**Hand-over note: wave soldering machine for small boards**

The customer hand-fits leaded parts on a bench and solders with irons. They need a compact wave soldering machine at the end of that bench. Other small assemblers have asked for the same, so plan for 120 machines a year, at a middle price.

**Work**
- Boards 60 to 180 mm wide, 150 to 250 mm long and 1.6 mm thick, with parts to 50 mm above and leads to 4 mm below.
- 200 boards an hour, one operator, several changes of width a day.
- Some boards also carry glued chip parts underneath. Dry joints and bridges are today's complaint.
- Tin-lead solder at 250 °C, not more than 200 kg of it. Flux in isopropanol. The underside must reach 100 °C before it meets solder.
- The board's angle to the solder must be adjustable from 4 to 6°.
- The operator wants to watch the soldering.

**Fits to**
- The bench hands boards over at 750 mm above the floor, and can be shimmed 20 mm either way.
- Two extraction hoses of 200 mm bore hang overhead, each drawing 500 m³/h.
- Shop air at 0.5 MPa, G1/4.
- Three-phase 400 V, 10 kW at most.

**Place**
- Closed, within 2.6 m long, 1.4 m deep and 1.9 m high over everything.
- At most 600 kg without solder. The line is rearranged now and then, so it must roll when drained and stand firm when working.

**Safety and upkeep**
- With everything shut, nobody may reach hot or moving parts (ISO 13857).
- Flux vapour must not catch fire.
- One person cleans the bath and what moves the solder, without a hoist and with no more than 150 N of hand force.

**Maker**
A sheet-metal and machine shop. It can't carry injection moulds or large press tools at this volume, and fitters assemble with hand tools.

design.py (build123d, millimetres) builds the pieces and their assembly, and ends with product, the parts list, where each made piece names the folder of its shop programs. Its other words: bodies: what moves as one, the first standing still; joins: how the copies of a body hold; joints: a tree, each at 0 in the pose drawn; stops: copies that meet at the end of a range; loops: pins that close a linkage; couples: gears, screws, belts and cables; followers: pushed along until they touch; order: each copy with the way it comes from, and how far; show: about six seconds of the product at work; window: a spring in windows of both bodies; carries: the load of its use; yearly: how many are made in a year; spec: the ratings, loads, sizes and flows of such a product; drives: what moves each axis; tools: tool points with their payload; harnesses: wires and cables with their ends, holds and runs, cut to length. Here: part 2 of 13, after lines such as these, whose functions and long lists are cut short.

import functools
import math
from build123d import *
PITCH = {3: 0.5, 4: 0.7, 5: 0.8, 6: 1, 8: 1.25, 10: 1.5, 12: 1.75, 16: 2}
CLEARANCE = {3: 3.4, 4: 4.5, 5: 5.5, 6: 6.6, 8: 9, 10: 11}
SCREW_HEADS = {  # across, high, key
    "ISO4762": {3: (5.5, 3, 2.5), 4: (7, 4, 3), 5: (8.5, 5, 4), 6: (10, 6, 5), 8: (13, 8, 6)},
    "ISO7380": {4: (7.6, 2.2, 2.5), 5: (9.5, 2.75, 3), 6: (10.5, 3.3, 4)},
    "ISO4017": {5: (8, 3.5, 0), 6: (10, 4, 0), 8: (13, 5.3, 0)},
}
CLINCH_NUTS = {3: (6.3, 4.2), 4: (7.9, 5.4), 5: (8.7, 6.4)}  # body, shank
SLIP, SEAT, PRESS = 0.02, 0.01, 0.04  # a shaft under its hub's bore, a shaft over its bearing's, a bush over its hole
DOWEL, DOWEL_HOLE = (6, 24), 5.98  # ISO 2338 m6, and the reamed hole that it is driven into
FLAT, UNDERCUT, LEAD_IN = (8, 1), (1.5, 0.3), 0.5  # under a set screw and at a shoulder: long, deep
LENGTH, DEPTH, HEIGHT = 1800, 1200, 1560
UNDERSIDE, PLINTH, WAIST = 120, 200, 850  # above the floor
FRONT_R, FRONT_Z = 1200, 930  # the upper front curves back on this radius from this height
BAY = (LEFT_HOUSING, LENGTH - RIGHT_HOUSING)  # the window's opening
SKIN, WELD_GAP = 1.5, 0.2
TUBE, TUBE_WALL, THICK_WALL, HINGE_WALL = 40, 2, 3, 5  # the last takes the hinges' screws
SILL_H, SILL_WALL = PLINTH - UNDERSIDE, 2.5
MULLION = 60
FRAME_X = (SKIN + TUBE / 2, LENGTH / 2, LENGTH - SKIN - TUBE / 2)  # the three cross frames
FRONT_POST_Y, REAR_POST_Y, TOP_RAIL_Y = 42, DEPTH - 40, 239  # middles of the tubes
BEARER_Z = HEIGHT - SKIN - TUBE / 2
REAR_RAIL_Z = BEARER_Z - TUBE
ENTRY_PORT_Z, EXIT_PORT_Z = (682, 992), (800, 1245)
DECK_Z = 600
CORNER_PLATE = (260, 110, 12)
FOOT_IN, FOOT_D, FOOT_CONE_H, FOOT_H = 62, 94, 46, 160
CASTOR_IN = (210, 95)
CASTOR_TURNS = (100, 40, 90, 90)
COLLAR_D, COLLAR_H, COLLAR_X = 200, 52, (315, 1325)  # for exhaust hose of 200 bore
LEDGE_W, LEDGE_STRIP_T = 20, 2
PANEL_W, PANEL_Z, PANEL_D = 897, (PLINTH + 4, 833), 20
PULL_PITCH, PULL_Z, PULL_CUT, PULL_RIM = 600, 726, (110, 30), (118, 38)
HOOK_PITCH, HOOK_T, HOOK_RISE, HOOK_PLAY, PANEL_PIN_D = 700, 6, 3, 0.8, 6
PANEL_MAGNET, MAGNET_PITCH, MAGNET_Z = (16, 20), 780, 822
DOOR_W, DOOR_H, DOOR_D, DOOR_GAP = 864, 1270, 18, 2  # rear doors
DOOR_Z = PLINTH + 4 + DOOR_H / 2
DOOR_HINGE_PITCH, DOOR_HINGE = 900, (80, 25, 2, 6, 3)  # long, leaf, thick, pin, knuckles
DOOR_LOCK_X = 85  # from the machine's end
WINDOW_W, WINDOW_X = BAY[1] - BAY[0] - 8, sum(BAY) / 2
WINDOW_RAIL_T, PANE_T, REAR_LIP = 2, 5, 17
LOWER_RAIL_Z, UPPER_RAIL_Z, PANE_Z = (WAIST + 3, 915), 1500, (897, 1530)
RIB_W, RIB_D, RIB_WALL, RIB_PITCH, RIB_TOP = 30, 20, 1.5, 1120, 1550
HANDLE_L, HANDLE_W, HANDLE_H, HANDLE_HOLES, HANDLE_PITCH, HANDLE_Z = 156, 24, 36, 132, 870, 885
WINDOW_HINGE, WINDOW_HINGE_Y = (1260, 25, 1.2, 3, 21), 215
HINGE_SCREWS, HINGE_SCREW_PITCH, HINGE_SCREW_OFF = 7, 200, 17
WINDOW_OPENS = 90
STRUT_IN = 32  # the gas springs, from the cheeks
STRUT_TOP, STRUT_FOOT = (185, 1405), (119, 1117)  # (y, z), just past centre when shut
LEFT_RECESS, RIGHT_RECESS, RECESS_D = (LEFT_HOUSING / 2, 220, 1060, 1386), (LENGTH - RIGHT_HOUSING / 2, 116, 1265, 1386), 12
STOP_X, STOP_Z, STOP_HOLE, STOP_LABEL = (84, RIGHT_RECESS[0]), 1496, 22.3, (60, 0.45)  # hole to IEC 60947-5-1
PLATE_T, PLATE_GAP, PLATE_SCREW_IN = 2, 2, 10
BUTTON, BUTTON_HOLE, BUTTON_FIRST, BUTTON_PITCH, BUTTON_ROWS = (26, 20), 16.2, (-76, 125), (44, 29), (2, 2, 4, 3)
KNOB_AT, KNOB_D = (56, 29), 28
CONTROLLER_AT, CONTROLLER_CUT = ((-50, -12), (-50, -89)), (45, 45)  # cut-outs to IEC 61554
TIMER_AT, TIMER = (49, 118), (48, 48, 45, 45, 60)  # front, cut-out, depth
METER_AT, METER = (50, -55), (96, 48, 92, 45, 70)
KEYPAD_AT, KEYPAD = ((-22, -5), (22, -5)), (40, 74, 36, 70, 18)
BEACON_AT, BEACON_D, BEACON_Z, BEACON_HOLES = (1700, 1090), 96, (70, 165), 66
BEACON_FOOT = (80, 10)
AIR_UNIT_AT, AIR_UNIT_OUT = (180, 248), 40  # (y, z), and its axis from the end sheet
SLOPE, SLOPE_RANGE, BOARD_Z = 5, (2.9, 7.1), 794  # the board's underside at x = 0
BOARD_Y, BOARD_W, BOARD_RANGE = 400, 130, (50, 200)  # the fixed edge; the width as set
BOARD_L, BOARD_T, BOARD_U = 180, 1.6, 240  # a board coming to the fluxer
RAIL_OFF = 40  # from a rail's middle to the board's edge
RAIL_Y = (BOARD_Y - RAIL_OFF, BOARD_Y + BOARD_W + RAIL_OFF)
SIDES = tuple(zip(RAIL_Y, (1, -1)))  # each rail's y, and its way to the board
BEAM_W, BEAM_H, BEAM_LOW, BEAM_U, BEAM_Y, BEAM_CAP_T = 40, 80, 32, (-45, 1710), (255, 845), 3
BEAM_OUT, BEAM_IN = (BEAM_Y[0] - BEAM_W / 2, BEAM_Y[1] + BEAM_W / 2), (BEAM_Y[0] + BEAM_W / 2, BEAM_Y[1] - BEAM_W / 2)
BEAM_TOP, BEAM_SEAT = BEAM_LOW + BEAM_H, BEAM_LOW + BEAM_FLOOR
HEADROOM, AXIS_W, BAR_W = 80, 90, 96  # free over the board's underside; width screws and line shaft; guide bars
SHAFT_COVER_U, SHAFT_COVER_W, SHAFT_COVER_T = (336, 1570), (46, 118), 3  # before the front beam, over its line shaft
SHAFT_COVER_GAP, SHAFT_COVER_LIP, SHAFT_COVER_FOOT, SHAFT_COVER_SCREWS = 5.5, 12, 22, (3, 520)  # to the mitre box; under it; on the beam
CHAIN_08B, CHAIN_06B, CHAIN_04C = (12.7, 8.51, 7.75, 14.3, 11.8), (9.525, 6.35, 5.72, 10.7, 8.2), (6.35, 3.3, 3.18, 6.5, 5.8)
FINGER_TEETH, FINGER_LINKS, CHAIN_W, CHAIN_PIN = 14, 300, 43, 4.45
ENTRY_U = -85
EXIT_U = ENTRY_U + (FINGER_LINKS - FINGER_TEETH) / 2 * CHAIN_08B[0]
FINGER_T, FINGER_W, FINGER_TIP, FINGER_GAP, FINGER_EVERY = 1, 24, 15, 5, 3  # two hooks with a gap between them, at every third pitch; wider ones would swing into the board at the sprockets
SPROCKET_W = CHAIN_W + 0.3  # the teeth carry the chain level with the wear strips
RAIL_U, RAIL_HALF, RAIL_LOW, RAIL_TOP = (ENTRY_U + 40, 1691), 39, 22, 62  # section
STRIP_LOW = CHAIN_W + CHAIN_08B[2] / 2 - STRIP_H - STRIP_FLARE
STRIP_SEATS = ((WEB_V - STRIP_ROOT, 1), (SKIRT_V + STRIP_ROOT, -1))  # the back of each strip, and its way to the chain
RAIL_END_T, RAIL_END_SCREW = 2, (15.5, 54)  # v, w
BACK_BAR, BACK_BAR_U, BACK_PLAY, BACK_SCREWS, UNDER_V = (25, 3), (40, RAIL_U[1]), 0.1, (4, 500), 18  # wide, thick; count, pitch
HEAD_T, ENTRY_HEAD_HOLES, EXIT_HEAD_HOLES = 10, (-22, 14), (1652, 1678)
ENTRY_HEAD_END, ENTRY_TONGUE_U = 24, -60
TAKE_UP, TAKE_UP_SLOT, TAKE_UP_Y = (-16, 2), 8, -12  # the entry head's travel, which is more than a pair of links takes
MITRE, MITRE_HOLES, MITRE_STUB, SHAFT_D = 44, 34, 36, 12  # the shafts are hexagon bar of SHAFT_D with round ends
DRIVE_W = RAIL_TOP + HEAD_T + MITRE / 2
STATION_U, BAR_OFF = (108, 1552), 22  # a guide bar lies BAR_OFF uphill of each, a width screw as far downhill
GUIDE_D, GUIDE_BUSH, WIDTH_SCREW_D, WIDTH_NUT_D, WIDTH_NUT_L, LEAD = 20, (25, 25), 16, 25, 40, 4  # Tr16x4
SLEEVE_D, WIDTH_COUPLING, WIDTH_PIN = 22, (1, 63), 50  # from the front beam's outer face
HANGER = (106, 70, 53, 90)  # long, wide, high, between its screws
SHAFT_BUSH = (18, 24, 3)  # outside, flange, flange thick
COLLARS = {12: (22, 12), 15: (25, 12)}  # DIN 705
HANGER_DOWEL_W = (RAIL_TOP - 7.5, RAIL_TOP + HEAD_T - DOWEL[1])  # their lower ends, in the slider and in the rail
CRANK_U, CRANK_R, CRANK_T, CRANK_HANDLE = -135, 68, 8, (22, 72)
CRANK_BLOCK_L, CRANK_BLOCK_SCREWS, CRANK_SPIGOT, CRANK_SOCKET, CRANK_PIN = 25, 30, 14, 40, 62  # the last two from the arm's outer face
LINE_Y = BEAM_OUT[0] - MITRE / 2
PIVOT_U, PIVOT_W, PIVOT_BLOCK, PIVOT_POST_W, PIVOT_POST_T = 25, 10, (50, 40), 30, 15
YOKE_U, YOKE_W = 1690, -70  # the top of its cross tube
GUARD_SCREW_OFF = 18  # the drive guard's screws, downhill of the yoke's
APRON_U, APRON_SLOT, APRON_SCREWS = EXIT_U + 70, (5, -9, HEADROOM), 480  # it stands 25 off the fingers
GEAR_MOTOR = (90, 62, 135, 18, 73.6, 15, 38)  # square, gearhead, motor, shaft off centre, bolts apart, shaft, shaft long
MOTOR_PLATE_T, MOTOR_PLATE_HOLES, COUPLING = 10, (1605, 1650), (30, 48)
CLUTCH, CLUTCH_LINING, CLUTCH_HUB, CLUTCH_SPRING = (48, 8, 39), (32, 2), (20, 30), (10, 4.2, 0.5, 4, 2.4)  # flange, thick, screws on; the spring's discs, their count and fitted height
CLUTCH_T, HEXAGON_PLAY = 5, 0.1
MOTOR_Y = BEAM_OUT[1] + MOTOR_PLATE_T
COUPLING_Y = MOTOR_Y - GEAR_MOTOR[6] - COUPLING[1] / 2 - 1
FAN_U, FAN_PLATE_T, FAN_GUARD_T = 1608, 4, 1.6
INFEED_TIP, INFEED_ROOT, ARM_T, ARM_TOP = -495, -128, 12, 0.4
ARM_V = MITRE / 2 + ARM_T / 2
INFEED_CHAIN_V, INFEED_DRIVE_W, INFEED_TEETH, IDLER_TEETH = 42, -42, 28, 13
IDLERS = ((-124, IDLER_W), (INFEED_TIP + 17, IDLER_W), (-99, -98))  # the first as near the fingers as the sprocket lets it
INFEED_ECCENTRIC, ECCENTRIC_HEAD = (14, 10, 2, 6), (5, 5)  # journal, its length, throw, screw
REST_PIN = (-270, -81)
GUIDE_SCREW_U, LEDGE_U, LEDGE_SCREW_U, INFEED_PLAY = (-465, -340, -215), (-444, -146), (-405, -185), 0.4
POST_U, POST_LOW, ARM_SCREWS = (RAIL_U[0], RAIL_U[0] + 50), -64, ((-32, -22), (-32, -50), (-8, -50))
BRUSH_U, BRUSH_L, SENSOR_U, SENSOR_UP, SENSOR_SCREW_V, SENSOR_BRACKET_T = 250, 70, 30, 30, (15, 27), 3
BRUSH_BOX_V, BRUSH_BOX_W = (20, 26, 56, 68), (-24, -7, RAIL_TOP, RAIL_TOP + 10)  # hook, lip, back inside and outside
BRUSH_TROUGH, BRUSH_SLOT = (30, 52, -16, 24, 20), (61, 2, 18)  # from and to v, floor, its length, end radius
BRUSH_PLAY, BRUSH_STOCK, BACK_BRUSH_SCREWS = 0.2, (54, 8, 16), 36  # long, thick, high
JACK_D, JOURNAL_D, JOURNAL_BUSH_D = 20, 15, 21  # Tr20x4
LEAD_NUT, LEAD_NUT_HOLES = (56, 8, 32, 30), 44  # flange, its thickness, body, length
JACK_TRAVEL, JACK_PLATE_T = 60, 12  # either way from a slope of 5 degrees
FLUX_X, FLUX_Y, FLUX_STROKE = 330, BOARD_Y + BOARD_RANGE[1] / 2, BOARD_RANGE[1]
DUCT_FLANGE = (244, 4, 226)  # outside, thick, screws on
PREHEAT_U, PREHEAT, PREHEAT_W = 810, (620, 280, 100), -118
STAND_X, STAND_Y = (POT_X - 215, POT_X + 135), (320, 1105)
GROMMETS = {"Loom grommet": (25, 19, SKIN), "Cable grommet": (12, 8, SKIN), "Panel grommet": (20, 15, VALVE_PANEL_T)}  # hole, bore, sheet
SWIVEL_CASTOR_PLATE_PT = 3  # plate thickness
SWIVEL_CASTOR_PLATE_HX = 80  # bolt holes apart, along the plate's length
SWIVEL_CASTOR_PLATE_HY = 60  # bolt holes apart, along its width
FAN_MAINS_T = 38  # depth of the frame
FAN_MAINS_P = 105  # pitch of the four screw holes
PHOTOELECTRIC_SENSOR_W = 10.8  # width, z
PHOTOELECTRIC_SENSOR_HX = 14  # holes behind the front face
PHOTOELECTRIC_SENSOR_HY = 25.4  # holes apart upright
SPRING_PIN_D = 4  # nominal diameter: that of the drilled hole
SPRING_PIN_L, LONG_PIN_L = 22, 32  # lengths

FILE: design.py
# ---- Features that many pieces share ----
UP, DOWN, LEFT, RIGHT, FRONT, REAR = (0, 0, 1), (0, 0, -1), (-1, 0, 0), (1, 0, 0), (0, -1, 0), (0, 1, 0)
CUT = Mode.SUBTRACT
BOTH = (-1, 1)


def at(x=0, y=0, z=0, up=UP, along=None):
    """A place whose z axis points along up and whose x axis points along along."""
    return Location(Plane((x, y, z), x_dir=along or (REAR if abs(up[0]) > 0.9 else RIGHT), z_dir=up))


def polar(radius, angle, centre=(0, 0)):
    return centre[0] + radius * math.cos(math.radians(angle)), centre[1] + radius * math.sin(math.radians(angle))


def corners(w, h):
    return [(i * w / 2, j * h / 2) for i in BOTH for j in BOTH]


def spread(names, pitch):
    """Each of these names, with its place in a centred row."""
    return [(name, (k - names.count(" ") / 2) * pitch) for k, name in enumerate(names.split())]


def outline(*points):
    """A face through corners (a, b) or (a, b, radius)."""
    spots, ends, edges = [Vector(p[0], p[1]) for p in points], [], []
    for k, (p, spot) in enumerate(zip(points, spots)):
        back, on = (spots[k - 1] - spot).normalized(), (spots[(k + 1) % len(spots)] - spot).normalized()
        radius, half = p[2] if len(p) > 2 else 0, math.radians(back.get_angle(on)) / 2
        ends.append((spot + back * radius / math.tan(half), spot + on * radius / math.tan(half)))
        if radius:
            edges.append(Edge.make_three_point_arc(ends[k][0], spot + (back + on).normalized() * (radius / math.sin(half) - radius), ends[k][1]))
    edges += [Edge.make_line(a[1], b[0]) for a, b in zip(ends, ends[1:] + ends[:1]) if (a[1] - b[0]).length > 1e-6]
    return Face(Wire.combine(edges)[0])


def oblong(a0, a1, b0, b1, radius=0):
    return outline((a0, b0, radius), (a1, b0, radius), (a1, b1, radius), (a0, b1, radius))


def centred(w, h, radius=0):
    return oblong(-w / 2, w / 2, -h / 2, h / 2, radius)


def hexagon(across_flats):
    return outline(*[polar(across_flats / math.sqrt(3), 60 * k) for k in range(6)])


def bent(t, *points, radius=None):
    """The section of folded sheet: points run along one face, the metal lies to their left, the inside radius is t unless it is given."""
    spots, inside = [Vector(p) for p in points], radius or t
    lefts = [(b - a).normalized().rotate(Axis.Z, 90) for a, b in zip(spots, spots[1:])]
    near, far = [], []
    for spot, before, after in zip(spots, lefts[:1] + lefts, lefts + lefts[-1:]):
        other, turn = spot + (before + after) * t / (1 + before.dot(after)), before.cross(after).Z
        radii = (0, 0) if abs(turn) < 1e-9 else (inside + t, inside) if turn > 0 else (inside, inside + t)
        near.append((spot.X, spot.Y, radii[0]))
        far.append((other.X, other.Y, radii[1]))
    return outline(*near, *far[::-1])


def prism(face, axis, start, end, mode=Mode.ADD):
    """Extrudes a face along an axis. The face is drawn in (y, z) for "x", (x, z) for "y" and (x, y) for "z"."""
    plane, way = {"x": (Plane.YZ, RIGHT), "y": (Plane.XZ, REAR), "z": (Plane.XY, UP)}[axis]
    extrude(face.moved(Location(Vector(way) * start) * plane.location), amount=end - start, dir=way, mode=mode)


def block(x0, x1, y0, y1, z0, z1, mode=Mode.ADD):
    prism(oblong(x0, x1, y0, y1), "z", z0, z1, mode)


def rounds(d, axis, start, end, centres=((0, 0),), mode=Mode.ADD):
    """Cylinders along an axis; centres are given as for prism."""
    low, way = min(start, end), {"x": RIGHT, "y": REAR, "z": UP}[axis]
    origins = [{"x": (low, a, b), "y": (a, low, b), "z": (a, b, low)}[axis] for a, b in centres]
    add([Solid.make_cylinder(d / 2, abs(end - start), Plane(origin, z_dir=way)) for origin in origins], mode=mode)


def bores(d, axis, start, end, centres=((0, 0),)):
    rounds(d, axis, start, end, centres, CUT)


def turned(*points, mode=Mode.ADD):
    """Revolves corners (diameter, z) or (diameter, z, radius) about z."""
    revolve(outline(*[(p[0] / 2, *p[1:]) for p in points]).moved(Plane.XZ.location), Axis.Z, mode=mode)


def stepped(start, *steps, bore=0, mode=Mode.ADD):
    """Revolves steps (diameter, end) from z = start. Each is chamfered where it stands proud, by its third number if it has one, and undercut at a shoulder unless that is 0."""
    steps, points = [(0, start, 0), *[(*step, LEAD_IN)[:3] for step in steps], (0, 0, 0)], []
    for before, (d, end, lead), after in zip(steps, steps[1:], steps[2:]):
        for (other, _, its_lead), z, inward in ((before, before[1], 1), (after, end, -1)):
            edge, (long, deep) = min(lead, (d - other) / 2), UNDERCUT
            undercut = [(d - 2 * deep, z), (d - 2 * deep, z + inward * long), (d, z + inward * (long + deep))]
            points += ([(d - 2 * edge, z), (d, z + inward * edge)] if edge > 0 else undercut if lead and -edge >= its_lead + 0.5 else [(d, z)])[::inward]
    points += [(bore + 2 * LEAD_IN, end), (bore, end - LEAD_IN), (bore, start + LEAD_IN), (bore + 2 * LEAD_IN, start)] if bore else [(0, end), (0, start)]
    turned(*[a for a, b in zip(points, points[1:] + points[:1]) if math.dist(a, b) > 1e-6], mode=mode)


def hexagon_bar(across_flats, start, end, mode=Mode.ADD):
    """Along z, with a flat toward +x."""
    prism(hexagon(across_flats).rotate(Axis.Z, 30), "z", start, end, mode)


def tapped_end(z, inward, d, depth):
    """A blind thread on the z axis."""
    core, floor = round(d - PITCH[d], 1), depth + 3 * PITCH[d]
    turned(*[(across, z + inward * deep) for across, deep in ((0, 0), (d + 1, 0), (d, 0.5), (d, depth), (core, depth), (core, floor), (0, floor + 0.18 * core))], mode=CUT)


def box_tube(w, h, wall, length):
    """Hollow section from the origin along x: w wide in y, h high in z."""
    prism(centred(w, h, 2 * wall), "x", 0, length)
    prism(centred(w - 2 * wall, h - 2 * wall, wall), "x", 0, length, CUT)


def pan(w, h, depth, t):
    """A sheet on z = 0 with its four edges folded up and its corners relieved."""
    prism(bent(t, (-w / 2, depth), (-w / 2, 0), (w / 2, 0), (w / 2, depth)), "y", 2 * t - h / 2, h / 2 - 2 * t)
    prism(bent(t, (-h / 2, depth), (-h / 2, 0), (h / 2, 0), (h / 2, depth)), "x", 2 * t - w / 2, w / 2 - 2 * t)


def tight_pan(w, h, depth, t):
    """A pan whose walls meet edge to edge, and are welded there to hold liquid."""
    pan(w, h, depth, t)
    for i in BOTH:
        block(i * (w / 2 - t), i * w / 2, t + WELD_GAP - h / 2, h / 2 - t - WELD_GAP, 2.5 * t, depth)
        block(t + WELD_GAP - w / 2, w / 2 - t - WELD_GAP, i * (h / 2 - t), i * h / 2, 2.5 * t, depth)


def screw_size(name):
    """Diameter and length of a standard screw."""
    return [int(n) for n in STANDARD[name].split(" M")[1].split("x")]


def seen_from(piece, other):
    """The places of the copies of other, in the coordinates of the first copy of piece."""
    return [PLACES[piece][0].inverse() * place for place in PLACES[other]]


def holes_for(piece, other, d, start, end):
    """A hole at each copy of other, from start to end along that copy's z axis."""
    add([Solid.make_cylinder(d / 2, end - start, Plane(place).offset(start)) for place in seen_from(piece, other)], mode=CUT)


def clearance_holes(piece, *screws):
    for screw in screws:
        d, length = screw_size(screw)
        holes_for(piece, screw, CLEARANCE[d], -length, 0.5)


def slots_for(piece, screw, size, t):
    """A slot through a sheet under each of these screws; its size is in the screw's x and y."""
    extrude([centred(*size, min(size) / 2).moved(place) for place in seen_from(piece, screw)], amount=t, both=True, mode=CUT)


def tapped_holes(piece, *screws):
    """The thread runs 1.5 pitches past the screw's tip, and the core hole 2 pitches further."""
    for screw in screws:
        d, length = screw_size(screw)
        holes_for(piece, screw, d, -length - 1.5 * PITCH[d], 0.5)
        holes_for(piece, screw, round(d - PITCH[d], 1), -length - 3.5 * PITCH[d], 0)


def dowel_holes(piece, dowel):
    """They run on 2 past the pin's tip."""
    holes_for(piece, dowel, DOWEL_HOLE, -2, DOWEL[1])


def clinch_holes(piece, nut, t):
    holes_for(piece, nut, CLINCH_NUTS[int(STANDARD[nut].split(" M")[1])][1], -t, 0)


def set_screw_holes(piece, screw):
    """Tapped through the wall of a hub."""
    d, length = screw_size(screw)
    holes_for(piece, screw, d, -length - 2, 40)


def pin_holes(piece, *pins):
    """Right through, so that each spring pin can be driven out."""
    for pin in pins:
        holes_for(piece, pin, SPRING_PIN_D, -2 * LONG_PIN_L, LONG_PIN_L)


def flat_places(piece, *screws):
    """The tips (x, z) of those of these set screws that bear on a shaft's first copy."""
    tips = [(place * Pos(0, 0, -screw_size(screw)[1])).position for screw in screws for place in seen_from(piece, screw)]
    return [(tip.X, tip.Z) for tip in tips if abs(tip.Y) < 0.01 and 0 < tip.X < JOURNAL_D]


def screw_flats(piece, *screws):
    for x, z in flat_places(piece, *screws):
        block(x, 2 * x, -x, x, z - FLAT[0] / 2, z + FLAT[0] / 2, CUT)


def lead_ins(part, *diameters):
    """Chamfers the mouths of these bores."""
    chamfer([edge for edge in part.edges().filter_by(GeomType.CIRCLE) if edge.is_closed and round(2 * edge.radius, 2) in diameters], LEAD_IN)


def grommet_holes(piece):
    for grommet, (hole, _, sheet) in GROMMETS.items():
        holes_for(piece, grommet, hole, 0, sheet)


def ring(bore, outside, width):
    with BuildPart() as part:
        turned((bore, 0), (outside, 0), (outside, width), (bore, width))
    return part.part


def plain_bush(bore, seat, length):
    with BuildPart() as part:
        stepped(0, (seat + PRESS, length), bore=bore + 0.05)
    return part.part


def placed(name, piece):
    return [place * piece for place in PLACES[name]]


def on_each(name, *places):
    """These places on every copy of a piece."""
    return [copy * place for copy in PLACES[name] for place in places]


def front(z, inset=0):
    """The point (y, z) that lies inset behind the curved front's point at height z."""
    if z <= FRONT_Z:
        return inset, z
    return polar(FRONT_R - inset, 180 - math.degrees(math.asin((z - FRONT_Z) / FRONT_R)), (FRONT_R, FRONT_Z))


def front_band(z0, z1, near, far):
    """The section of what follows the front from z0 to z1, between two insets."""
    edges = [Edge.make_line(front(z, near), front(z, far)) for z in (z0, z1)]
    for inset in (near, far):
        edges.append(Edge.make_three_point_arc(*[front(z, inset) for z in (max(z0, FRONT_Z), (FRONT_Z + z1) / 2, z1)]))
        if z0 < FRONT_Z:
            edges.append(Edge.make_line(front(z0, inset), front(FRONT_Z, inset)))
    return Face(Wire.combine(edges)[0])


def on_chord(x, z0, z1):
    """The place in the middle of the front's chord from z0 to z1, looking out."""
    (ya, za), (yb, zb) = front(z0), front(z1)
    return at(x, (ya + yb) / 2, (za + zb) / 2, (0, za - zb, yb - ya))


def recess_size(recess):
    return recess[1], math.dist(front(recess[2]), front(recess[3]))


def knuckle_r(hinge):
    return hinge[3] / 2 + hinge[2]


def conv(u=0, y=0, w=0, up=UP, along=None):
    """A place in the conveyor's axes."""
    return Pos(0, 0, BOARD_Z) * Rot(0, -SLOPE, 0) * at(u, y, w, up, along)


def pitch_r(chain, teeth):
    return chain[0] / 2 / math.sin(math.pi / teeth)


def wraps(wheels):
    """For wheels (x, y, r) in anticlockwise order: the angles at which a taut loop meets and leaves each. A wheel outside the loop has a negative r."""
    leaves = [math.degrees(math.atan2(b[1] - a[1], b[0] - a[0]) - math.acos((a[2] - b[2]) / math.dist(a[:2], b[:2]))) for a, b in zip(wheels, wheels[1:] + wheels[:1])]
    return [(leaves[k - 1], leaves[k - 1] + (leaves[k] - leaves[k - 1]) % math.copysign(360, r)) for k, (_, _, r) in enumerate(wheels)]


def loop(wheels, out=0):
    """The line of that loop, moved outward by out."""
    arcs = [[polar(r + out, angle, (x, y)) for angle in (a, (a + b) / 2, b)] for (x, y, r), (a, b) in zip(wheels, wraps(wheels))]
    return Wire([edge for arc, following in zip(arcs, arcs[1:] + arcs[:1]) for edge in (Edge.make_three_point_arc(*arc), Edge.make_line(arc[2], following[0]))])


def chain_run(chain, sprockets):
    """For sprockets (x, y, teeth): the chain's pins, and the angle of a roller seat on each sprocket. Teeth count negative outside the loop."""
    wheels = [(x, y, pitch_r(chain, teeth)) for x, y, teeth in sprockets]
    legs = []
    for (x, y, r), (_, _, teeth), (a, b), (xn, yn, rn) in zip(wheels, sprockets, wraps(wheels), wheels[1:] + wheels[:1]):
        start, end = Vector(polar(r, b, (x, y))), Vector(polar(rn, b, (xn, yn)))
        legs.append(((x, y), r, a, 360 / teeth, (b - a) * teeth / 360, start, end, (end - start).length / chain[0]))
    total = sum(leg[4] + leg[7] for leg in legs)
    links = 2 * round(total / 2)
    pins, seats, s = [], [], 0
    for centre, r, a, tooth, wrapped, start, end, straight in legs:
        angles = []
        while s < wrapped:
            angles.append(a + s * tooth)
            s += total / links
        pins += [Vector(polar(r, angle, centre)) for angle in angles]
        seats.append((angles[len(angles) // 2] if angles else a + s * tooth) + 180 * (r < 0))
        while s < wrapped + straight - 1e-6:
            pins.append(start + (end - start) * (s - wrapped) / straight)
            s += total / links
        s -= wrapped + straight
    return pins, seats


def on_hub(name, bore, length, z):
    """Set screws that bear on the shafts of a piece's copies."""
    return on_each(name, at(bore / 2 + length, 0, z, RIGHT))


def through_hub(name, length, z):
    """Spring pins across a piece's copies and their shafts."""
    return on_each(name, at(length / 2, 0, z, RIGHT))


def turned_like(places, hubs):
    """These places, each turned about its z axis until its x axis points as its hub's does."""
    return [Location(Plane(place.position, x_dir=hub.x_axis.direction, z_dir=place.z_axis.direction)) for place, hub in zip(places, hubs)]


PLACES = {}  # piece: the places of its copies
STANDARD = {}  # standard part: its designation

# ---- Places: cabinet ----
FOUR_CORNERS = [(0, 0, 1, 1), (LENGTH, 0, -1, 1), (0, DEPTH, 1, -1), (LENGTH, DEPTH, -1, -1)]  # x, y and the ways inward
WINDOW_AXIS = at(WINDOW_X, WINDOW_HINGE_Y, HEIGHT + knuckle_r(WINDOW_HINGE))
WINDOW_SIDES = ((BAY[0], 1), (BAY[1], -1))
STRUT_WAY = (0, STRUT_FOOT[0] - STRUT_TOP[0], STRUT_FOOT[1] - STRUT_TOP[1])
STRUT_OPEN = (Vector(0, *STRUT_FOOT) - (WINDOW_AXIS * Rot(-WINDOW_OPENS, 0, 0) * WINDOW_AXIS.inverse() * Pos(0, *STRUT_TOP)).position).length
HINGE_SCREW_X = [(k - (HINGE_SCREWS - 1) / 2) * HINGE_SCREW_PITCH for k in range(HINGE_SCREWS)]
PANEL_X = (PANEL_W / 2, LENGTH - PANEL_W / 2)
PLACES |= {
    "Sill": [at(SKIN, y, UNDERSIDE + SILL_H / 2) for y in (TUBE / 2, DEPTH - TUBE / 2)],
    "Cross sill": [at(x, TUBE, UNDERSIDE + SILL_H / 2, along=REAR) for x in (*FRAME_X, *STAND_X)],
    "Corner plate": [at(x + i * (SKIN + TUBE), y + j * TUBE, UNDERSIDE + CORNER_PLATE[2] / 2, (0, 0, i * j), (i, 0, 0)) for x, y, i, j in FOUR_CORNERS],
    "Front post": [at(x, FRONT_POST_Y, PLINTH, FRONT, UP) for x in FRAME_X],
    "Rear post": [at(x, REAR_POST_Y, PLINTH, FRONT, UP) for x in FRAME_X[::2]],
    "Mullion": [at(LENGTH / 2, DEPTH - MULLION / 2, PLINTH, FRONT, UP)],
    "Front rail": [at(SKIN, FRONT_POST_Y, WAIST - TUBE / 2)],
    "Rear rail": [at(SKIN, REAR_POST_Y, REAR_RAIL_Z)],
    "Hinge rail": [at(SKIN, TOP_RAIL_Y, BEARER_Z)],
    "Roof bearer": [at(x, TOP_RAIL_Y + TUBE / 2, BEARER_Z, along=REAR) for x in FRAME_X],
    "Cross tube": [at(x, FRONT_POST_Y + TUBE / 2, z - TUBE / 2, along=REAR) for x, z in ((FRAME_X[0], DECK_Z), (FRAME_X[1], DECK_Z), (FRAME_X[0], ENTRY_PORT_Z[0]), (FRAME_X[2], ENTRY_PORT_Z[0]))],
    "Floor sheet": [at(z=PLINTH)],
    "Deck": [at(z=DECK_Z)],
    "Entry end sheet": [at()],
    "Exit end sheet": [at(LENGTH - SKIN)],
    "Cheek": [at(BAY[0] - SKIN), at(BAY[1])],
    "Left housing front": [at(LEFT_RECESS[0])],
    "Right housing front": [at(RIGHT_RECESS[0])],
    "Left recess": [on_chord(LEFT_RECESS[0], *LEFT_RECESS[2:]) * Pos(0, 0, -RECESS_D)],
    "Right recess": [on_chord(RIGHT_RECESS[0], *RIGHT_RECESS[2:]) * Pos(0, 0, -RECESS_D)],
    **dict.fromkeys(("Window ledge", "Ledge strip"), [at(BAY[0]), at(BAY[1] - LEDGE_W)]),
    "Strut boss": [at(x, *STRUT_FOOT, (i, 0, 0)) for x, i in WINDOW_SIDES],
    "Roof": [at(z=HEIGHT)],
    "Exhaust collar": [at(x, DEPTH / 2, HEIGHT, along=REAR) for x in COLLAR_X],
    "Levelling foot": [at(x + i * FOOT_IN, y + j * FOOT_IN) for x, y, i, j in FOUR_CORNERS],
    "Castor plate": [at(x + i * CASTOR_IN[0], y + j * CASTOR_IN[1], UNDERSIDE) for x, y, i, j in FOUR_CORNERS],
    "Front panel": [at(x, 0, sum(PANEL_Z) / 2, REAR, LEFT) for x in PANEL_X],
    "Panel pull": [at(x + i * PULL_PITCH / 2, 0, PULL_Z, FRONT) for x in PANEL_X for i in BOTH],
    "Panel hook": [at(x + i * HOOK_PITCH / 2, PANEL_D / 2, PANEL_Z[1] - SKIN) for x in PANEL_X for i in BOTH],
    "Panel pin": [at(x + i * HOOK_PITCH / 2, PANEL_D / 2, PLINTH) for x in PANEL_X for i in BOTH],
    "Panel magnet": [at(x + i * MAGNET_PITCH / 2, FRONT_POST_Y - TUBE / 2, MAGNET_Z, FRONT) for x in PANEL_X for i in BOTH],
    **{f"{side} rear door": [at(LENGTH / 2 + i * (MULLION / 2 + DOOR_GAP + DOOR_W / 2), DEPTH, DOOR_Z, FRONT, (i, 0, 0))] for side, i in zip(("Left", "Right"), BOTH)},
    "Door hinge post leaf": [at(LENGTH / 2 + i * (MULLION + DOOR_GAP) / 2, DEPTH + knuckle_r(DOOR_HINGE), DOOR_Z + j * DOOR_HINGE_PITCH / 2, REAR, (0, 0, -i)) for i in BOTH for j in BOTH],
    "Lock barrel": [at(DOOR_LOCK_X, DEPTH, DOOR_Z, REAR, LEFT), at(LENGTH - DOOR_LOCK_X, DEPTH, DOOR_Z, REAR, RIGHT)],
    "Lock keeper": [at(FRAME_X[0], REAR_POST_Y + TUBE / 2, DOOR_Z, REAR, RIGHT), at(FRAME_X[2], REAR_POST_Y + TUBE / 2, DOOR_Z, REAR, LEFT)],
    "Window upper rail": [at(WINDOW_X)],
    "Window back strip": [at(WINDOW_X)],
    "Window lower rail": [at(WINDOW_X, 0, LOWER_RAIL_Z[0])],
    "Window rib": [at(WINDOW_X + i * RIB_PITCH / 2) for i in BOTH],
    "Window pane": [at(WINDOW_X)],
    "Window lug": [at(x + i * (STRUT_IN + 5), *STRUT_TOP, (i, 0, 0), (0, STRUT_TOP[0] - FRONT_R, STRUT_TOP[1] - FRONT_Z)) for x, i in WINDOW_SIDES],
    "Window handle": [at(WINDOW_X + i * HANDLE_PITCH / 2, 0, HANDLE_Z, FRONT) for i in BOTH],
    "Hinge roof leaf": [WINDOW_AXIS],
    "Hinge window leaf": [WINDOW_AXIS],
    "Hinge window screw": [WINDOW_AXIS * at(x, -HINGE_SCREW_OFF, -WINDOW_HINGE[3] / 2) for x in HINGE_SCREW_X],
    "Hinge nut": [at(WINDOW_X + x, WINDOW_HINGE_Y - HINGE_SCREW_OFF, HEIGHT - WINDOW_RAIL_T, DOWN) for x in HINGE_SCREW_X],
    "Hinge roof screw": [WINDOW_AXIS * at(x, HINGE_SCREW_OFF, -WINDOW_HINGE[3] / 2) for x in HINGE_SCREW_X],
    "Gas spring tube": [at(x + i * STRUT_IN, *STRUT_TOP, STRUT_WAY) for x, i in WINDOW_SIDES],
    "Strut top pin": [at(x + i * (STRUT_IN - 5), *STRUT_TOP, (-i, 0, 0)) for x, i in WINDOW_SIDES],
    "Strut foot pin": [at(x + i * (STRUT_IN + 5), *STRUT_FOOT, (i, 0, 0)) for x, i in WINDOW_SIDES],
}
PLACES |= {
    "Foot stem": PLACES["Levelling foot"],
    "Foot nut": on_each("Levelling foot", at(z=UNDERSIDE, up=DOWN)),
    "Castor fork": [place * Rot(0, 0, turn) for place, turn in zip(PLACES["Castor plate"], CASTOR_TURNS)],
    "Castor wheel": [place * Rot(0, 0, turn) for place, turn in zip(PLACES["Castor plate"], CASTOR_TURNS)],
    "Castor bolt": on_each("Castor plate", *[at(x, y, -SWIVEL_CASTOR_PLATE_PT, DOWN) for x, y in corners(SWIVEL_CASTOR_PLATE_HX, SWIVEL_CASTOR_PLATE_HY)]),
    "Door hinge door leaf": PLACES["Door hinge post leaf"],
    "Door hinge screw": on_each("Door hinge post leaf", *[at(i * 25, 15, -DOOR_HINGE[3] / 2) for i in BOTH]),
    "Lock cam": PLACES["Lock barrel"],
    "Lock nut": PLACES["Lock barrel"],
    "Gas spring rod": PLACES["Gas spring tube"],
    "Handle screw": on_each("Window handle", *[at(i * HANDLE_HOLES / 2, 0, -WINDOW_RAIL_T, DOWN) for i in BOTH]),
}
STANDARD |= {"Door hinge screw": "ISO7380 M5x8", "Foot nut": "ISO4032 M16", "Castor bolt": "ISO4017 M8x16", "Handle screw": "ISO4762 M6x12", "Hinge window screw": "ISO4762 M5x6",
             "Hinge nut": "CLINCH M5", "Hinge roof screw": "ISO7380 M5x8"}

# ---- Places: controls and fittings on the skin ----
BEACON_SCREWS = [polar(BEACON_HOLES / 2, 90 + 120 * k) for k in range(3)]
PLACES |= {
    "Stop label": [on_chord(x, STOP_Z - 0.5, STOP_Z + 0.5) for x in STOP_X],
    "Control plate": on_each("Left recess", at(z=SKIN + PLATE_T)),
    "Keypad plate": on_each("Right recess", at(z=SKIN + PLATE_T)),
    "Beacon base": [at(*BEACON_AT, HEIGHT)],
    "Air unit body": [at(-AIR_UNIT_OUT, *AIR_UNIT_AT)],
}
for plate, recess in (("Control plate", LEFT_RECESS), ("Keypad plate", RIGHT_RECESS)):
    spots = corners(*[size - 2 * PLATE_SCREW_IN for size in recess_size(recess)])
    PLACES[f"{plate} screw"] = on_each(plate, *[at(x, y) for x, y in spots])
    PLACES[f"{plate} nut"] = on_each(plate, *[at(x, y, -PLATE_T - SKIN, DOWN) for x, y in spots])
    STANDARD |= {f"{plate} screw": "ISO7380 M4x8", f"{plate} nut": "CLINCH M4"}
BUTTON_AT = [(BUTTON_FIRST[0] + i * BUTTON_PITCH[0], BUTTON_FIRST[1] - j * BUTTON_PITCH[1]) for j, count in enumerate(BUTTON_ROWS) for i in range(count)]
PLACES |= {
    **dict.fromkeys(("Stop body", "Stop head", "Stop nut", "Stop contacts"), on_each("Stop label", at(z=STOP_LABEL[1]))),
    **dict.fromkeys(("Button body", "Button lens", "Button nut"), on_each("Control plate", *[at(*p) for p in BUTTON_AT])),
    **dict.fromkeys(("Controller case", "Controller display", "Controller clamp", "Controller terminals"), on_each("Control plate", *[at(*p) for p in CONTROLLER_AT])),
    **dict.fromkeys(("Timer case", "Timer display"), on_each("Control plate", at(*TIMER_AT))),
    **dict.fromkeys(("Meter case", "Meter display"), on_each("Control plate", at(*METER_AT))),
    **dict.fromkeys(("Speed potentiometer", "Potentiometer nut", "Speed knob"), on_each("Control plate", at(*KNOB_AT))),
    **dict.fromkeys(("Keypad case", "Keypad display"), on_each("Keypad plate", *[at(*p) for p in KEYPAD_AT])),
    "Beacon dome": PLACES["Beacon base"],
    "Beacon screw": on_each("Beacon base", *[at(*spot, BEACON_FOOT[1] / 2) for spot in BEACON_SCREWS]),
    "Beacon nut": on_each("Beacon base", *[at(*spot, -SKIN, DOWN) for spot in BEACON_SCREWS]),
    **dict.fromkeys(("Air unit ring", "Air unit bowl", "Air unit dial"), PLACES["Air unit body"]),
    "Air unit screw": on_each("Air unit body", *[at(AIR_UNIT_OUT - 2, i * 27, 10, LEFT) for i in BOTH]),
    "Air unit nut": on_each("Air unit body", *[at(AIR_UNIT_OUT + SKIN, i * 27, 10, RIGHT) for i in BOTH]),
}
STANDARD |= {"Beacon screw": "ISO4762 M4x12", "Beacon nut": "CLINCH M4", "Air unit screw": "ISO4762 M5x12", "Air unit nut": "CLINCH M5"}

# ---- Places: conveyor ----
FINGER_WHEELS = [(0, 0, FINGER_TEETH), (EXIT_U - ENTRY_U, 0, FINGER_TEETH)]
INFEED_WHEELS = [(ENTRY_U, INFEED_DRIVE_W, INFEED_TEETH), *[(u, w, IDLER_TEETH) for u, w in IDLERS]]
FINGER_PINS, FINGER_SEATS = chain_run(CHAIN_08B, FINGER_WHEELS)
INFEED_PINS, INFEED_SEATS = chain_run(CHAIN_04C, INFEED_WHEELS)
FINGER_SPOTS = [at(*((a + b) / 2 - Vector(0, 0, CHAIN_08B[3] / 2)), along=tuple(a - b)) for a, b in zip(FINGER_PINS[::FINGER_EVERY], FINGER_PINS[1::FINGER_EVERY])]
PIVOT = conv(PIVOT_U, sum(BEAM_Y) / 2, PIVOT_W)
PLACES |= {
    "Front beam": [conv(0, BEAM_Y[0], BEAM_LOW)],
    "Rear beam": [conv(0, BEAM_Y[1], BEAM_LOW)],
    "Beam cap": [conv(BEAM_U[0], y, BEAM_LOW + BEAM_H / 2, LEFT) for y in BEAM_Y],
    "Shaft cover": [conv(sum(SHAFT_COVER_U) / 2, BEAM_Y[0])],
    "Guide bar": [conv(u + BAR_OFF, BEAM_IN[0], BAR_W, REAR, UP) for u in STATION_U],
    "Guide bar screw": [conv(u + BAR_OFF, y, BAR_W, out) for y, out in zip(BEAM_OUT, (FRONT, REAR)) for u in STATION_U],
    "Width stop pin": [conv(u + BAR_OFF, BOARD_Y + RAIL_OFF + width + i * (HANGER[1] + SPRING_PIN_D) / 2, BAR_W + LONG_PIN_L / 2, along=REAR) for width, i in zip(BOARD_RANGE, BOTH) for u in STATION_U],
    "Fixed hanger": [conv(u, RAIL_Y[0], RAIL_TOP) for u in STATION_U],
    "Hanger pin": [conv(u + BAR_OFF, RAIL_Y[0], BAR_W + LONG_PIN_L / 2, along=REAR) for u in STATION_U],
    "Sliding hanger": [conv(u, RAIL_Y[1], RAIL_TOP) for u in STATION_U],
    "Hanger bush": [conv(u + BAR_OFF, RAIL_Y[1] + i * (HANGER[1] / 2 - GUIDE_BUSH[1]), BAR_W, (0, i, 0)) for i in BOTH for u in STATION_U],
    "Width nut": [conv(u - BAR_OFF, RAIL_Y[1] - WIDTH_NUT_L / 2, AXIS_W, REAR, UP) for u in STATION_U],
    # each rail is fast to its hanger at the exit, and grows down the slope over a slider in the other
    **{name: [conv(u + i * HANGER[3] / 2, y, RAIL_TOP + HANGER[2]) for y in RAIL_Y for i in BOTH] for name, u in zip(("Slider screw", "Hanger screw"), STATION_U)},
    **{name: [conv(u, y, w) for y in RAIL_Y] for name, u, w in zip(("Slider dowel", "Hanger dowel"), STATION_U, HANGER_DOWEL_W)},
    "Rail slider": [conv(STATION_U[0], y, RAIL_TOP) for y in RAIL_Y],
    **dict.fromkeys(("Width screw", "Width coupling"), [conv(u - BAR_OFF, BEAM_OUT[0], AXIS_W, REAR, UP) for u in STATION_U]),
    "Grease nipple": [conv(u - BAR_OFF, RAIL_Y[1], RAIL_TOP + HANGER[2]) for u in STATION_U],
    "Width screw bush": [conv(u - BAR_OFF, BEAM_IN[1], AXIS_W, FRONT) for u in STATION_U],
    "Line shaft": [conv(0, LINE_Y, AXIS_W, RIGHT, FRONT)],
    "Crank block": [conv(BEAM_U[0], LINE_Y, AXIS_W)],
    "Crank block screw": [conv(BEAM_U[0] + CRANK_BLOCK_L / 2, LINE_Y - 16, AXIS_W + i * CRANK_BLOCK_SCREWS / 2, FRONT) for i in BOTH],
    "Crank bush": [conv(BEAM_U[0], LINE_Y, AXIS_W, LEFT)],
    "Crank hub": [conv(CRANK_U, LINE_Y, AXIS_W, RIGHT, FRONT)],
    "Crank arm": [conv(CRANK_U, LINE_Y, AXIS_W, RIGHT, UP)],
    "Crank handle": [conv(CRANK_U, LINE_Y, AXIS_W + CRANK_R, LEFT)],
    "Chain rail": [conv(0, y) for y in RAIL_Y],
    "Wear strip": [conv(sum(RAIL_U) / 2, y + i * v, STRIP_LOW, along=(i * toward, 0, 0)) for y in RAIL_Y for i in BOTH for v, toward in STRIP_SEATS],
    "Rail end": [conv(RAIL_U[0], y, along=LEFT) for y in RAIL_Y],
    "Rail shoe": [conv(RAIL_U[1], y) for y in RAIL_Y],
    "Sprocket band": [conv(EXIT_U, y) for y in RAIL_Y],
    "Back bar": [conv(sum(BACK_BAR_U) / 2, y, RAIL_LOW, along=(s, 0, 0)) for y, s in SIDES],
    "Entry head": [conv(ENTRY_U, y, RAIL_TOP) for y in RAIL_Y],
    "Entry head screw": [conv(u, y, RAIL_TOP + HEAD_T) for y in RAIL_Y for u in ENTRY_HEAD_HOLES],
    "Entry bush": [conv(ENTRY_U, y, RAIL_TOP + HEAD_T) for y in RAIL_Y],
    "Take-up screw": [conv(STATION_U[0] - HANGER[0] / 2 - SCREW_HEADS["ISO4017"][5][1], y + TAKE_UP_Y, RAIL_TOP + HEAD_T / 2, RIGHT) for y in RAIL_Y],
    "Take-up nut": [conv(ENTRY_HEAD_END, y + TAKE_UP_Y, RAIL_TOP + HEAD_T / 2, RIGHT) for y in RAIL_Y],
    "Entry shaft": [conv(ENTRY_U, y) * Rot(0, 0, FINGER_SEATS[0]) for y in RAIL_Y],
    "Entry collar": [conv(ENTRY_U, y, RAIL_TOP + HEAD_T + SHAFT_BUSH[2] + 0.1, along=LEFT) for y in RAIL_Y],
    "Exit head": [conv(EXIT_U, y, RAIL_TOP) for y in RAIL_Y],

    "Exit head screw": [conv(u, y, RAIL_TOP + HEAD_T) for y in RAIL_Y for u in EXIT_HEAD_HOLES],
    "Exit head dowel": [conv(sum(EXIT_HEAD_HOLES) / 2, y, RAIL_TOP + HEAD_T - DOWEL[1]) for y in RAIL_Y],
    "Finger sprocket": [conv(u, y, SPROCKET_W) * Rot(0, 0, seat) for y in RAIL_Y for u, seat in zip((ENTRY_U, EXIT_U), FINGER_SEATS)],
    "Finger chain": [conv(ENTRY_U, y, CHAIN_W) for y in RAIL_Y],
    # 1 and 2 drive the finger chains, and face opposite ways so that both inner runs go uphill; 3 and 4 drive the infeed, 5 and 6 the width screws
    "Mitre case": [*[conv(EXIT_U, y, RAIL_TOP + HEAD_T, DOWN, (0, s, 0)) for y, s in SIDES], *[conv(ENTRY_U, y + s * MITRE / 2, INFEED_DRIVE_W, (0, s, 0), UP) for y, s in SIDES],
                   *[conv(u - BAR_OFF, BEAM_OUT[0], AXIS_W, REAR, LEFT) for u in STATION_U]],
    **dict.fromkeys(("Drive shaft", "Drive coupling"), [conv(EXIT_U, COUPLING_Y, DRIVE_W, REAR, DOWN)]),
    "Clutch lining": [conv(EXIT_U, COUPLING_Y - k * (CLUTCH_LINING[1] + CLUTCH_T), DRIVE_W, FRONT, DOWN) for k in (0, 1)],
    "Clutch hub": [conv(EXIT_U, COUPLING_Y - CLUTCH_LINING[1], DRIVE_W, FRONT, DOWN)],
    "Clutch ring": [conv(EXIT_U, COUPLING_Y - 2 * CLUTCH_LINING[1] - CLUTCH_T, DRIVE_W, FRONT, DOWN)],
    "Motor plate": [conv(EXIT_U, BEAM_OUT[1], DRIVE_W)],
    "Motor plate screw": [conv(u, MOTOR_Y, AXIS_W, REAR) for u in MOTOR_PLATE_HOLES],
    "Motor plate dowel": [conv(sum(MOTOR_PLATE_HOLES) / 2, MOTOR_Y - DOWEL[1], AXIS_W, REAR)],
    **dict.fromkeys(("Conveyor motor", "Conveyor encoder"), [conv(EXIT_U, MOTOR_Y, DRIVE_W, FRONT)]),
    "Drive guard": [conv(YOKE_U, 0, BEAM_TOP)],
    "Infeed post": [conv(POST_U[0], y, RAIL_LOW) for y in RAIL_Y],
    "Infeed arm": [conv(0, y + s * ARM_V) for y, s in SIDES],
    "Infeed arm screw": [conv(u, y + s * (ARM_V + ARM_T / 2), w, (0, s, 0)) for y, s in SIDES for u, w in ARM_SCREWS],
    "Infeed guide": [conv(0, y + s * ARM_V, ARM_TOP + 3, (0, 0, s)) for y, s in SIDES],
    "Infeed guide screw": [conv(u, y + s * ARM_V, ARM_TOP + 6) for y, s in SIDES for u in GUIDE_SCREW_U],
    "Infeed ledge": [conv(0, y + s * (ARM_V + ARM_T), -CHAIN_04C[4] - 6) for y, s in SIDES],
    "Infeed ledge screw": [conv(u, y + s * MITRE / 2, -CHAIN_04C[4] - 6, (0, -s, 0)) for y, s in SIDES for u in LEDGE_SCREW_U],
    "Ledge dowel": [conv(sum(LEDGE_SCREW_U) / 2, y + s * MITRE / 2, -CHAIN_04C[4] - 6, (0, s, 0)) for y, s in SIDES],
    "Infeed sprocket": [conv(ENTRY_U, y + s * INFEED_CHAIN_V, INFEED_DRIVE_W, (0, s, 0)) * Rot(0, 0, -s * INFEED_SEATS[0]) for y, s in SIDES],
    **{name: [conv(u, y + s * INFEED_CHAIN_V, w, (0, -s, 0)) * Rot(0, 0, s * seat) for y, s in SIDES for (u, w), seat in zip(IDLERS[which], INFEED_SEATS[1:][which])]
       for name, which in (("Infeed idler", slice(2)), ("Tension idler", slice(2, 3)))},
    "Idler pin": [conv(u, y + s * (ARM_V + ARM_T / 2 + 10), w, (0, s, 0)) for y, s in SIDES for u, w in IDLERS[:2]],
    "Infeed eccentric": [conv(u, y + s * (ARM_V + ARM_T / 2), w, (0, s, 0)) for y, s in SIDES for u, w in IDLERS[2:]],
    "Chain rest pin": [conv(REST_PIN[0], y + s * MITRE / 2, REST_PIN[1], (0, s, 0)) for y, s in SIDES],
    "Infeed chain": [conv(0, y + s * INFEED_CHAIN_V, 0, FRONT) for y, s in SIDES],
    "Brush box": [conv(BRUSH_U, y, 0, along=(-s, 0, 0)) for y, s in SIDES],
    "Sensor bracket": [conv(SENSOR_U, RAIL_Y[0], RAIL_TOP)],
    "Board sensor": [conv(SENSOR_U, BOARD_Y + 18, RAIL_TOP + SENSOR_UP, RIGHT, DOWN)],
    "Pivot block": [conv(PIVOT_U, y, BEAM_LOW) for y in BEAM_Y],
    "Pivot block screw": [conv(PIVOT_U + i * 16, y, BEAM_SEAT) for y in BEAM_Y for i in BOTH],
    "Pivot block dowel": [conv(PIVOT_U, y, BEAM_SEAT - DOWEL[1]) for y in BEAM_Y],
    "Pivot post": [at(PIVOT.position.X, y + i * (PIVOT_POST_T + 1) / 2, ENTRY_PORT_Z[0]) for y, i in zip(BEAM_OUT, BOTH)],
    "Pivot pin": [conv(PIVOT_U, y + i * (PIVOT_POST_T + 1), PIVOT_W, (0, i, 0)) for y, i in zip(BEAM_OUT, BOTH)],
    "Yoke tube": [conv(YOKE_U, BEAM_OUT[0] - 5, YOKE_W - TUBE / 2, along=REAR)],
    "Yoke leg": [conv(YOKE_U, y, YOKE_W) for y in BEAM_Y],
    "Yoke screw": [conv(YOKE_U, y, BEAM_SEAT) for y in BEAM_Y],
    "Drive guard screw": [conv(YOKE_U - GUARD_SCREW_OFF, y, BEAM_TOP + SKIN) for y in BEAM_Y],
    "Apron screw": [conv(YOKE_U + TUBE / 2 + SKIN, (sum(BEAM_Y) + i * APRON_SCREWS) / 2, YOKE_W - TUBE / 2, RIGHT) for i in BOTH],
    "Fan plate": [conv(FAN_U, BOARD_Y + BOARD_RANGE[1] / 2, YOKE_W)],
    "Board": [conv(BOARD_U, BOARD_Y + BOARD_W / 2)],
}
PLACES |= {
    "Finger": on_each("Finger chain", *FINGER_SPOTS),
    "Shaft cover screw": on_each("Shaft cover", *[at((k - (SHAFT_COVER_SCREWS[0] - 1) / 2) * SHAFT_COVER_SCREWS[1], 0, SHAFT_COVER_W[1]) for k in range(SHAFT_COVER_SCREWS[0])]),
    "Rail end screw": [end * at(RAIL_END_T, i * RAIL_END_SCREW[0], RAIL_END_SCREW[1], RIGHT) for ends in zip(PLACES["Rail end"], PLACES["Rail shoe"]) for end in ends for i in BOTH],
    "Back bar screw": on_each("Back bar", *[at((k - (BACK_SCREWS[0] - 1) / 2) * BACK_SCREWS[1], UNDER_V, -BACK_BAR[1], DOWN) for k in range(BACK_SCREWS[0])]),
    "Mitre sleeve": turned_like(on_each("Mitre case", at(z=-MITRE / 2, up=RIGHT)), 2 * PLACES["Drive shaft"] + PLACES["Entry shaft"] + 2 * PLACES["Line shaft"]),
    "Mitre output": turned_like(PLACES["Mitre case"], PLACES["Finger sprocket"][1::2] + PLACES["Infeed sprocket"] + PLACES["Width coupling"]),
    "Mitre screw": on_each("Mitre case", *[at(x, y, -MITRE, DOWN) for x, y in corners(MITRE_HOLES, MITRE_HOLES)]),
    "Conveyor motor shaft": [conv(EXIT_U, MOTOR_Y, DRIVE_W, FRONT, DOWN)],
    "Conveyor motor screw": on_each("Conveyor motor", *[at(x - GEAR_MOTOR[3], y, -GEAR_MOTOR[1], DOWN) for x, y in corners(GEAR_MOTOR[4], GEAR_MOTOR[4])]),
    "Coupling set screw": on_hub("Drive coupling", GEAR_MOTOR[5] - 2 * FLAT[1], 8, COUPLING[1] - 12),
    "Clutch set screw": on_hub("Clutch hub", SHAFT_D, 5, CLUTCH_HUB[1] - 5),
    **{name: on_each("Clutch ring", *[at(*polar(CLUTCH[2] / 2, 60 + 120 * k), CLUTCH_T + z) for k in range(3)]) for name, z in (("Clutch spring", 0), ("Clutch screw", CLUTCH_SPRING[4]))},
    "Sprocket set screw": on_hub("Finger sprocket", SHAFT_D - 2 * FLAT[1], 8, 12),
    "Infeed set screw": on_hub("Infeed sprocket", SHAFT_D - 2 * FLAT[1], 6, 8),
    "Tension screw": on_each("Infeed eccentric", at(INFEED_ECCENTRIC[2], 0, -ARM_T, DOWN)),
    "Entry collar screw": on_hub("Entry collar", SHAFT_D, 8, COLLARS[12][1] / 2),
    "Width set screw": on_hub("Width coupling", SHAFT_D - 2 * FLAT[1], 5, MITRE_STUB - 6),  # the flat's end takes the width screw's pull, the stub's end its push
    "Coupling pin": through_hub("Width coupling", SPRING_PIN_L, WIDTH_PIN) + through_hub("Crank hub", SPRING_PIN_L, CRANK_PIN),
    **dict.fromkeys(("Brush", "Back brush"), PLACES["Brush box"]),
    "Back brush screw": on_each("Brush box", *[at(i * BACK_BRUSH_SCREWS / 2, UNDER_V, RAIL_LOW - BRUSH_STOCK[2], DOWN) for i in BOTH]),
    "Brush box screw": on_each("Brush box", *[at(i * 22, 28, RAIL_TOP + 10) for i in BOTH]),
    "Brush screw": on_each("Brush box", at(0, BRUSH_BOX_V[3], sum(BRUSH_SLOT[1:]) / 2, REAR)),
    "Sensor bracket screw": on_each("Sensor bracket", *[at(17, v, SENSOR_BRACKET_T) for v in SENSOR_SCREW_V]),
    "Board sensor lens": PLACES["Board sensor"],
    "Sensor screw": on_each("Board sensor", *[at(-PHOTOELECTRIC_SENSOR_HX, i * PHOTOELECTRIC_SENSOR_HY / 2, PHOTOELECTRIC_SENSOR_W) for i in BOTH]),
    **dict.fromkeys(("Fan frame", "Fan rotor", "Fan leads"), on_each("Fan plate", at(z=FAN_PLATE_T + FAN_MAINS_T, up=DOWN))),
    "Fan screw": on_each("Fan plate", *[at(x, y, FAN_PLATE_T + FAN_MAINS_T + FAN_GUARD_T) for x, y in corners(FAN_MAINS_P, FAN_MAINS_P)]),
}
STANDARD |= {
    "Guide bar screw": "ISO4762 M8x55", "Hanger screw": "ISO4762 M6x70", "Crank block screw": "ISO4762 M5x45", "Entry head screw": "ISO4762 M6x65",
    "Exit head screw": "ISO4762 M6x30", "Motor plate screw": "ISO4762 M6x25", "Infeed arm screw": "ISO4762 M6x25", "Infeed guide screw": "ISO4762 M4x12", "Infeed ledge screw": "ISO7380 M4x20",
    "Pivot block screw": "ISO4762 M6x25", "Yoke screw": "ISO4762 M8x22", "Mitre screw": "ISO4762 M4x50", "Conveyor motor screw": "ISO4762 M6x70", "Coupling set screw": "ISO4026 M6x8",
    "Sprocket set screw": "ISO4026 M6x8", "Infeed set screw": "ISO4026 M5x6", "Entry collar screw": "ISO4026 M6x8", "Width set screw": "ISO4026 M5x5",
    "Clutch set screw": "ISO4026 M5x5", "Clutch screw": "ISO4762 M4x25", "Brush box screw": "ISO4762 M4x16", "Sensor bracket screw": "ISO4762 M4x10", "Sensor screw": "ISO4762 M3x14", "Fan screw": "ISO4762 M4x45",
    "Tension screw": "ISO4762 M6x25", "Take-up screw": "ISO4017 M5x50", "Take-up nut": "ISO4032 M5", "Drive guard screw": "ISO7380 M5x8", "Apron screw": "ISO7380 M5x8", "Brush screw": "ISO4762 M3x14",
    "Slider screw": "ISO4762 M6x60", "Shaft cover screw": "ISO7380 M5x12", "Rail end screw": "ISO7380 M4x10", "Back bar screw": "ISO7380 M4x10", "Back brush screw": "ISO4762 M3x22",
}

# ---- Places: slope jack, fluxer and preheater ----
JACK_TIP = conv(YOKE_U, sum(BEAM_Y) / 2, YOKE_W - TUBE - JACK_D / 2).position  # the middle of its ball end
JACK_NUT_Z = ENTRY_PORT_Z[0] + JACK_PLATE_T + LEAD_NUT[1]
JACK_Z = JACK_NUT_Z - LEAD_NUT[3] - JACK_TRAVEL  # where its thread starts
DUCT_SCREWS = [polar(DUCT_FLANGE[2] / 2, 45 + 90 * k, (COLLAR_X[0], DEPTH / 2)) for k in range(4)]
PREHEATER = conv(PREHEAT_U, FLUX_Y, PREHEAT_W)
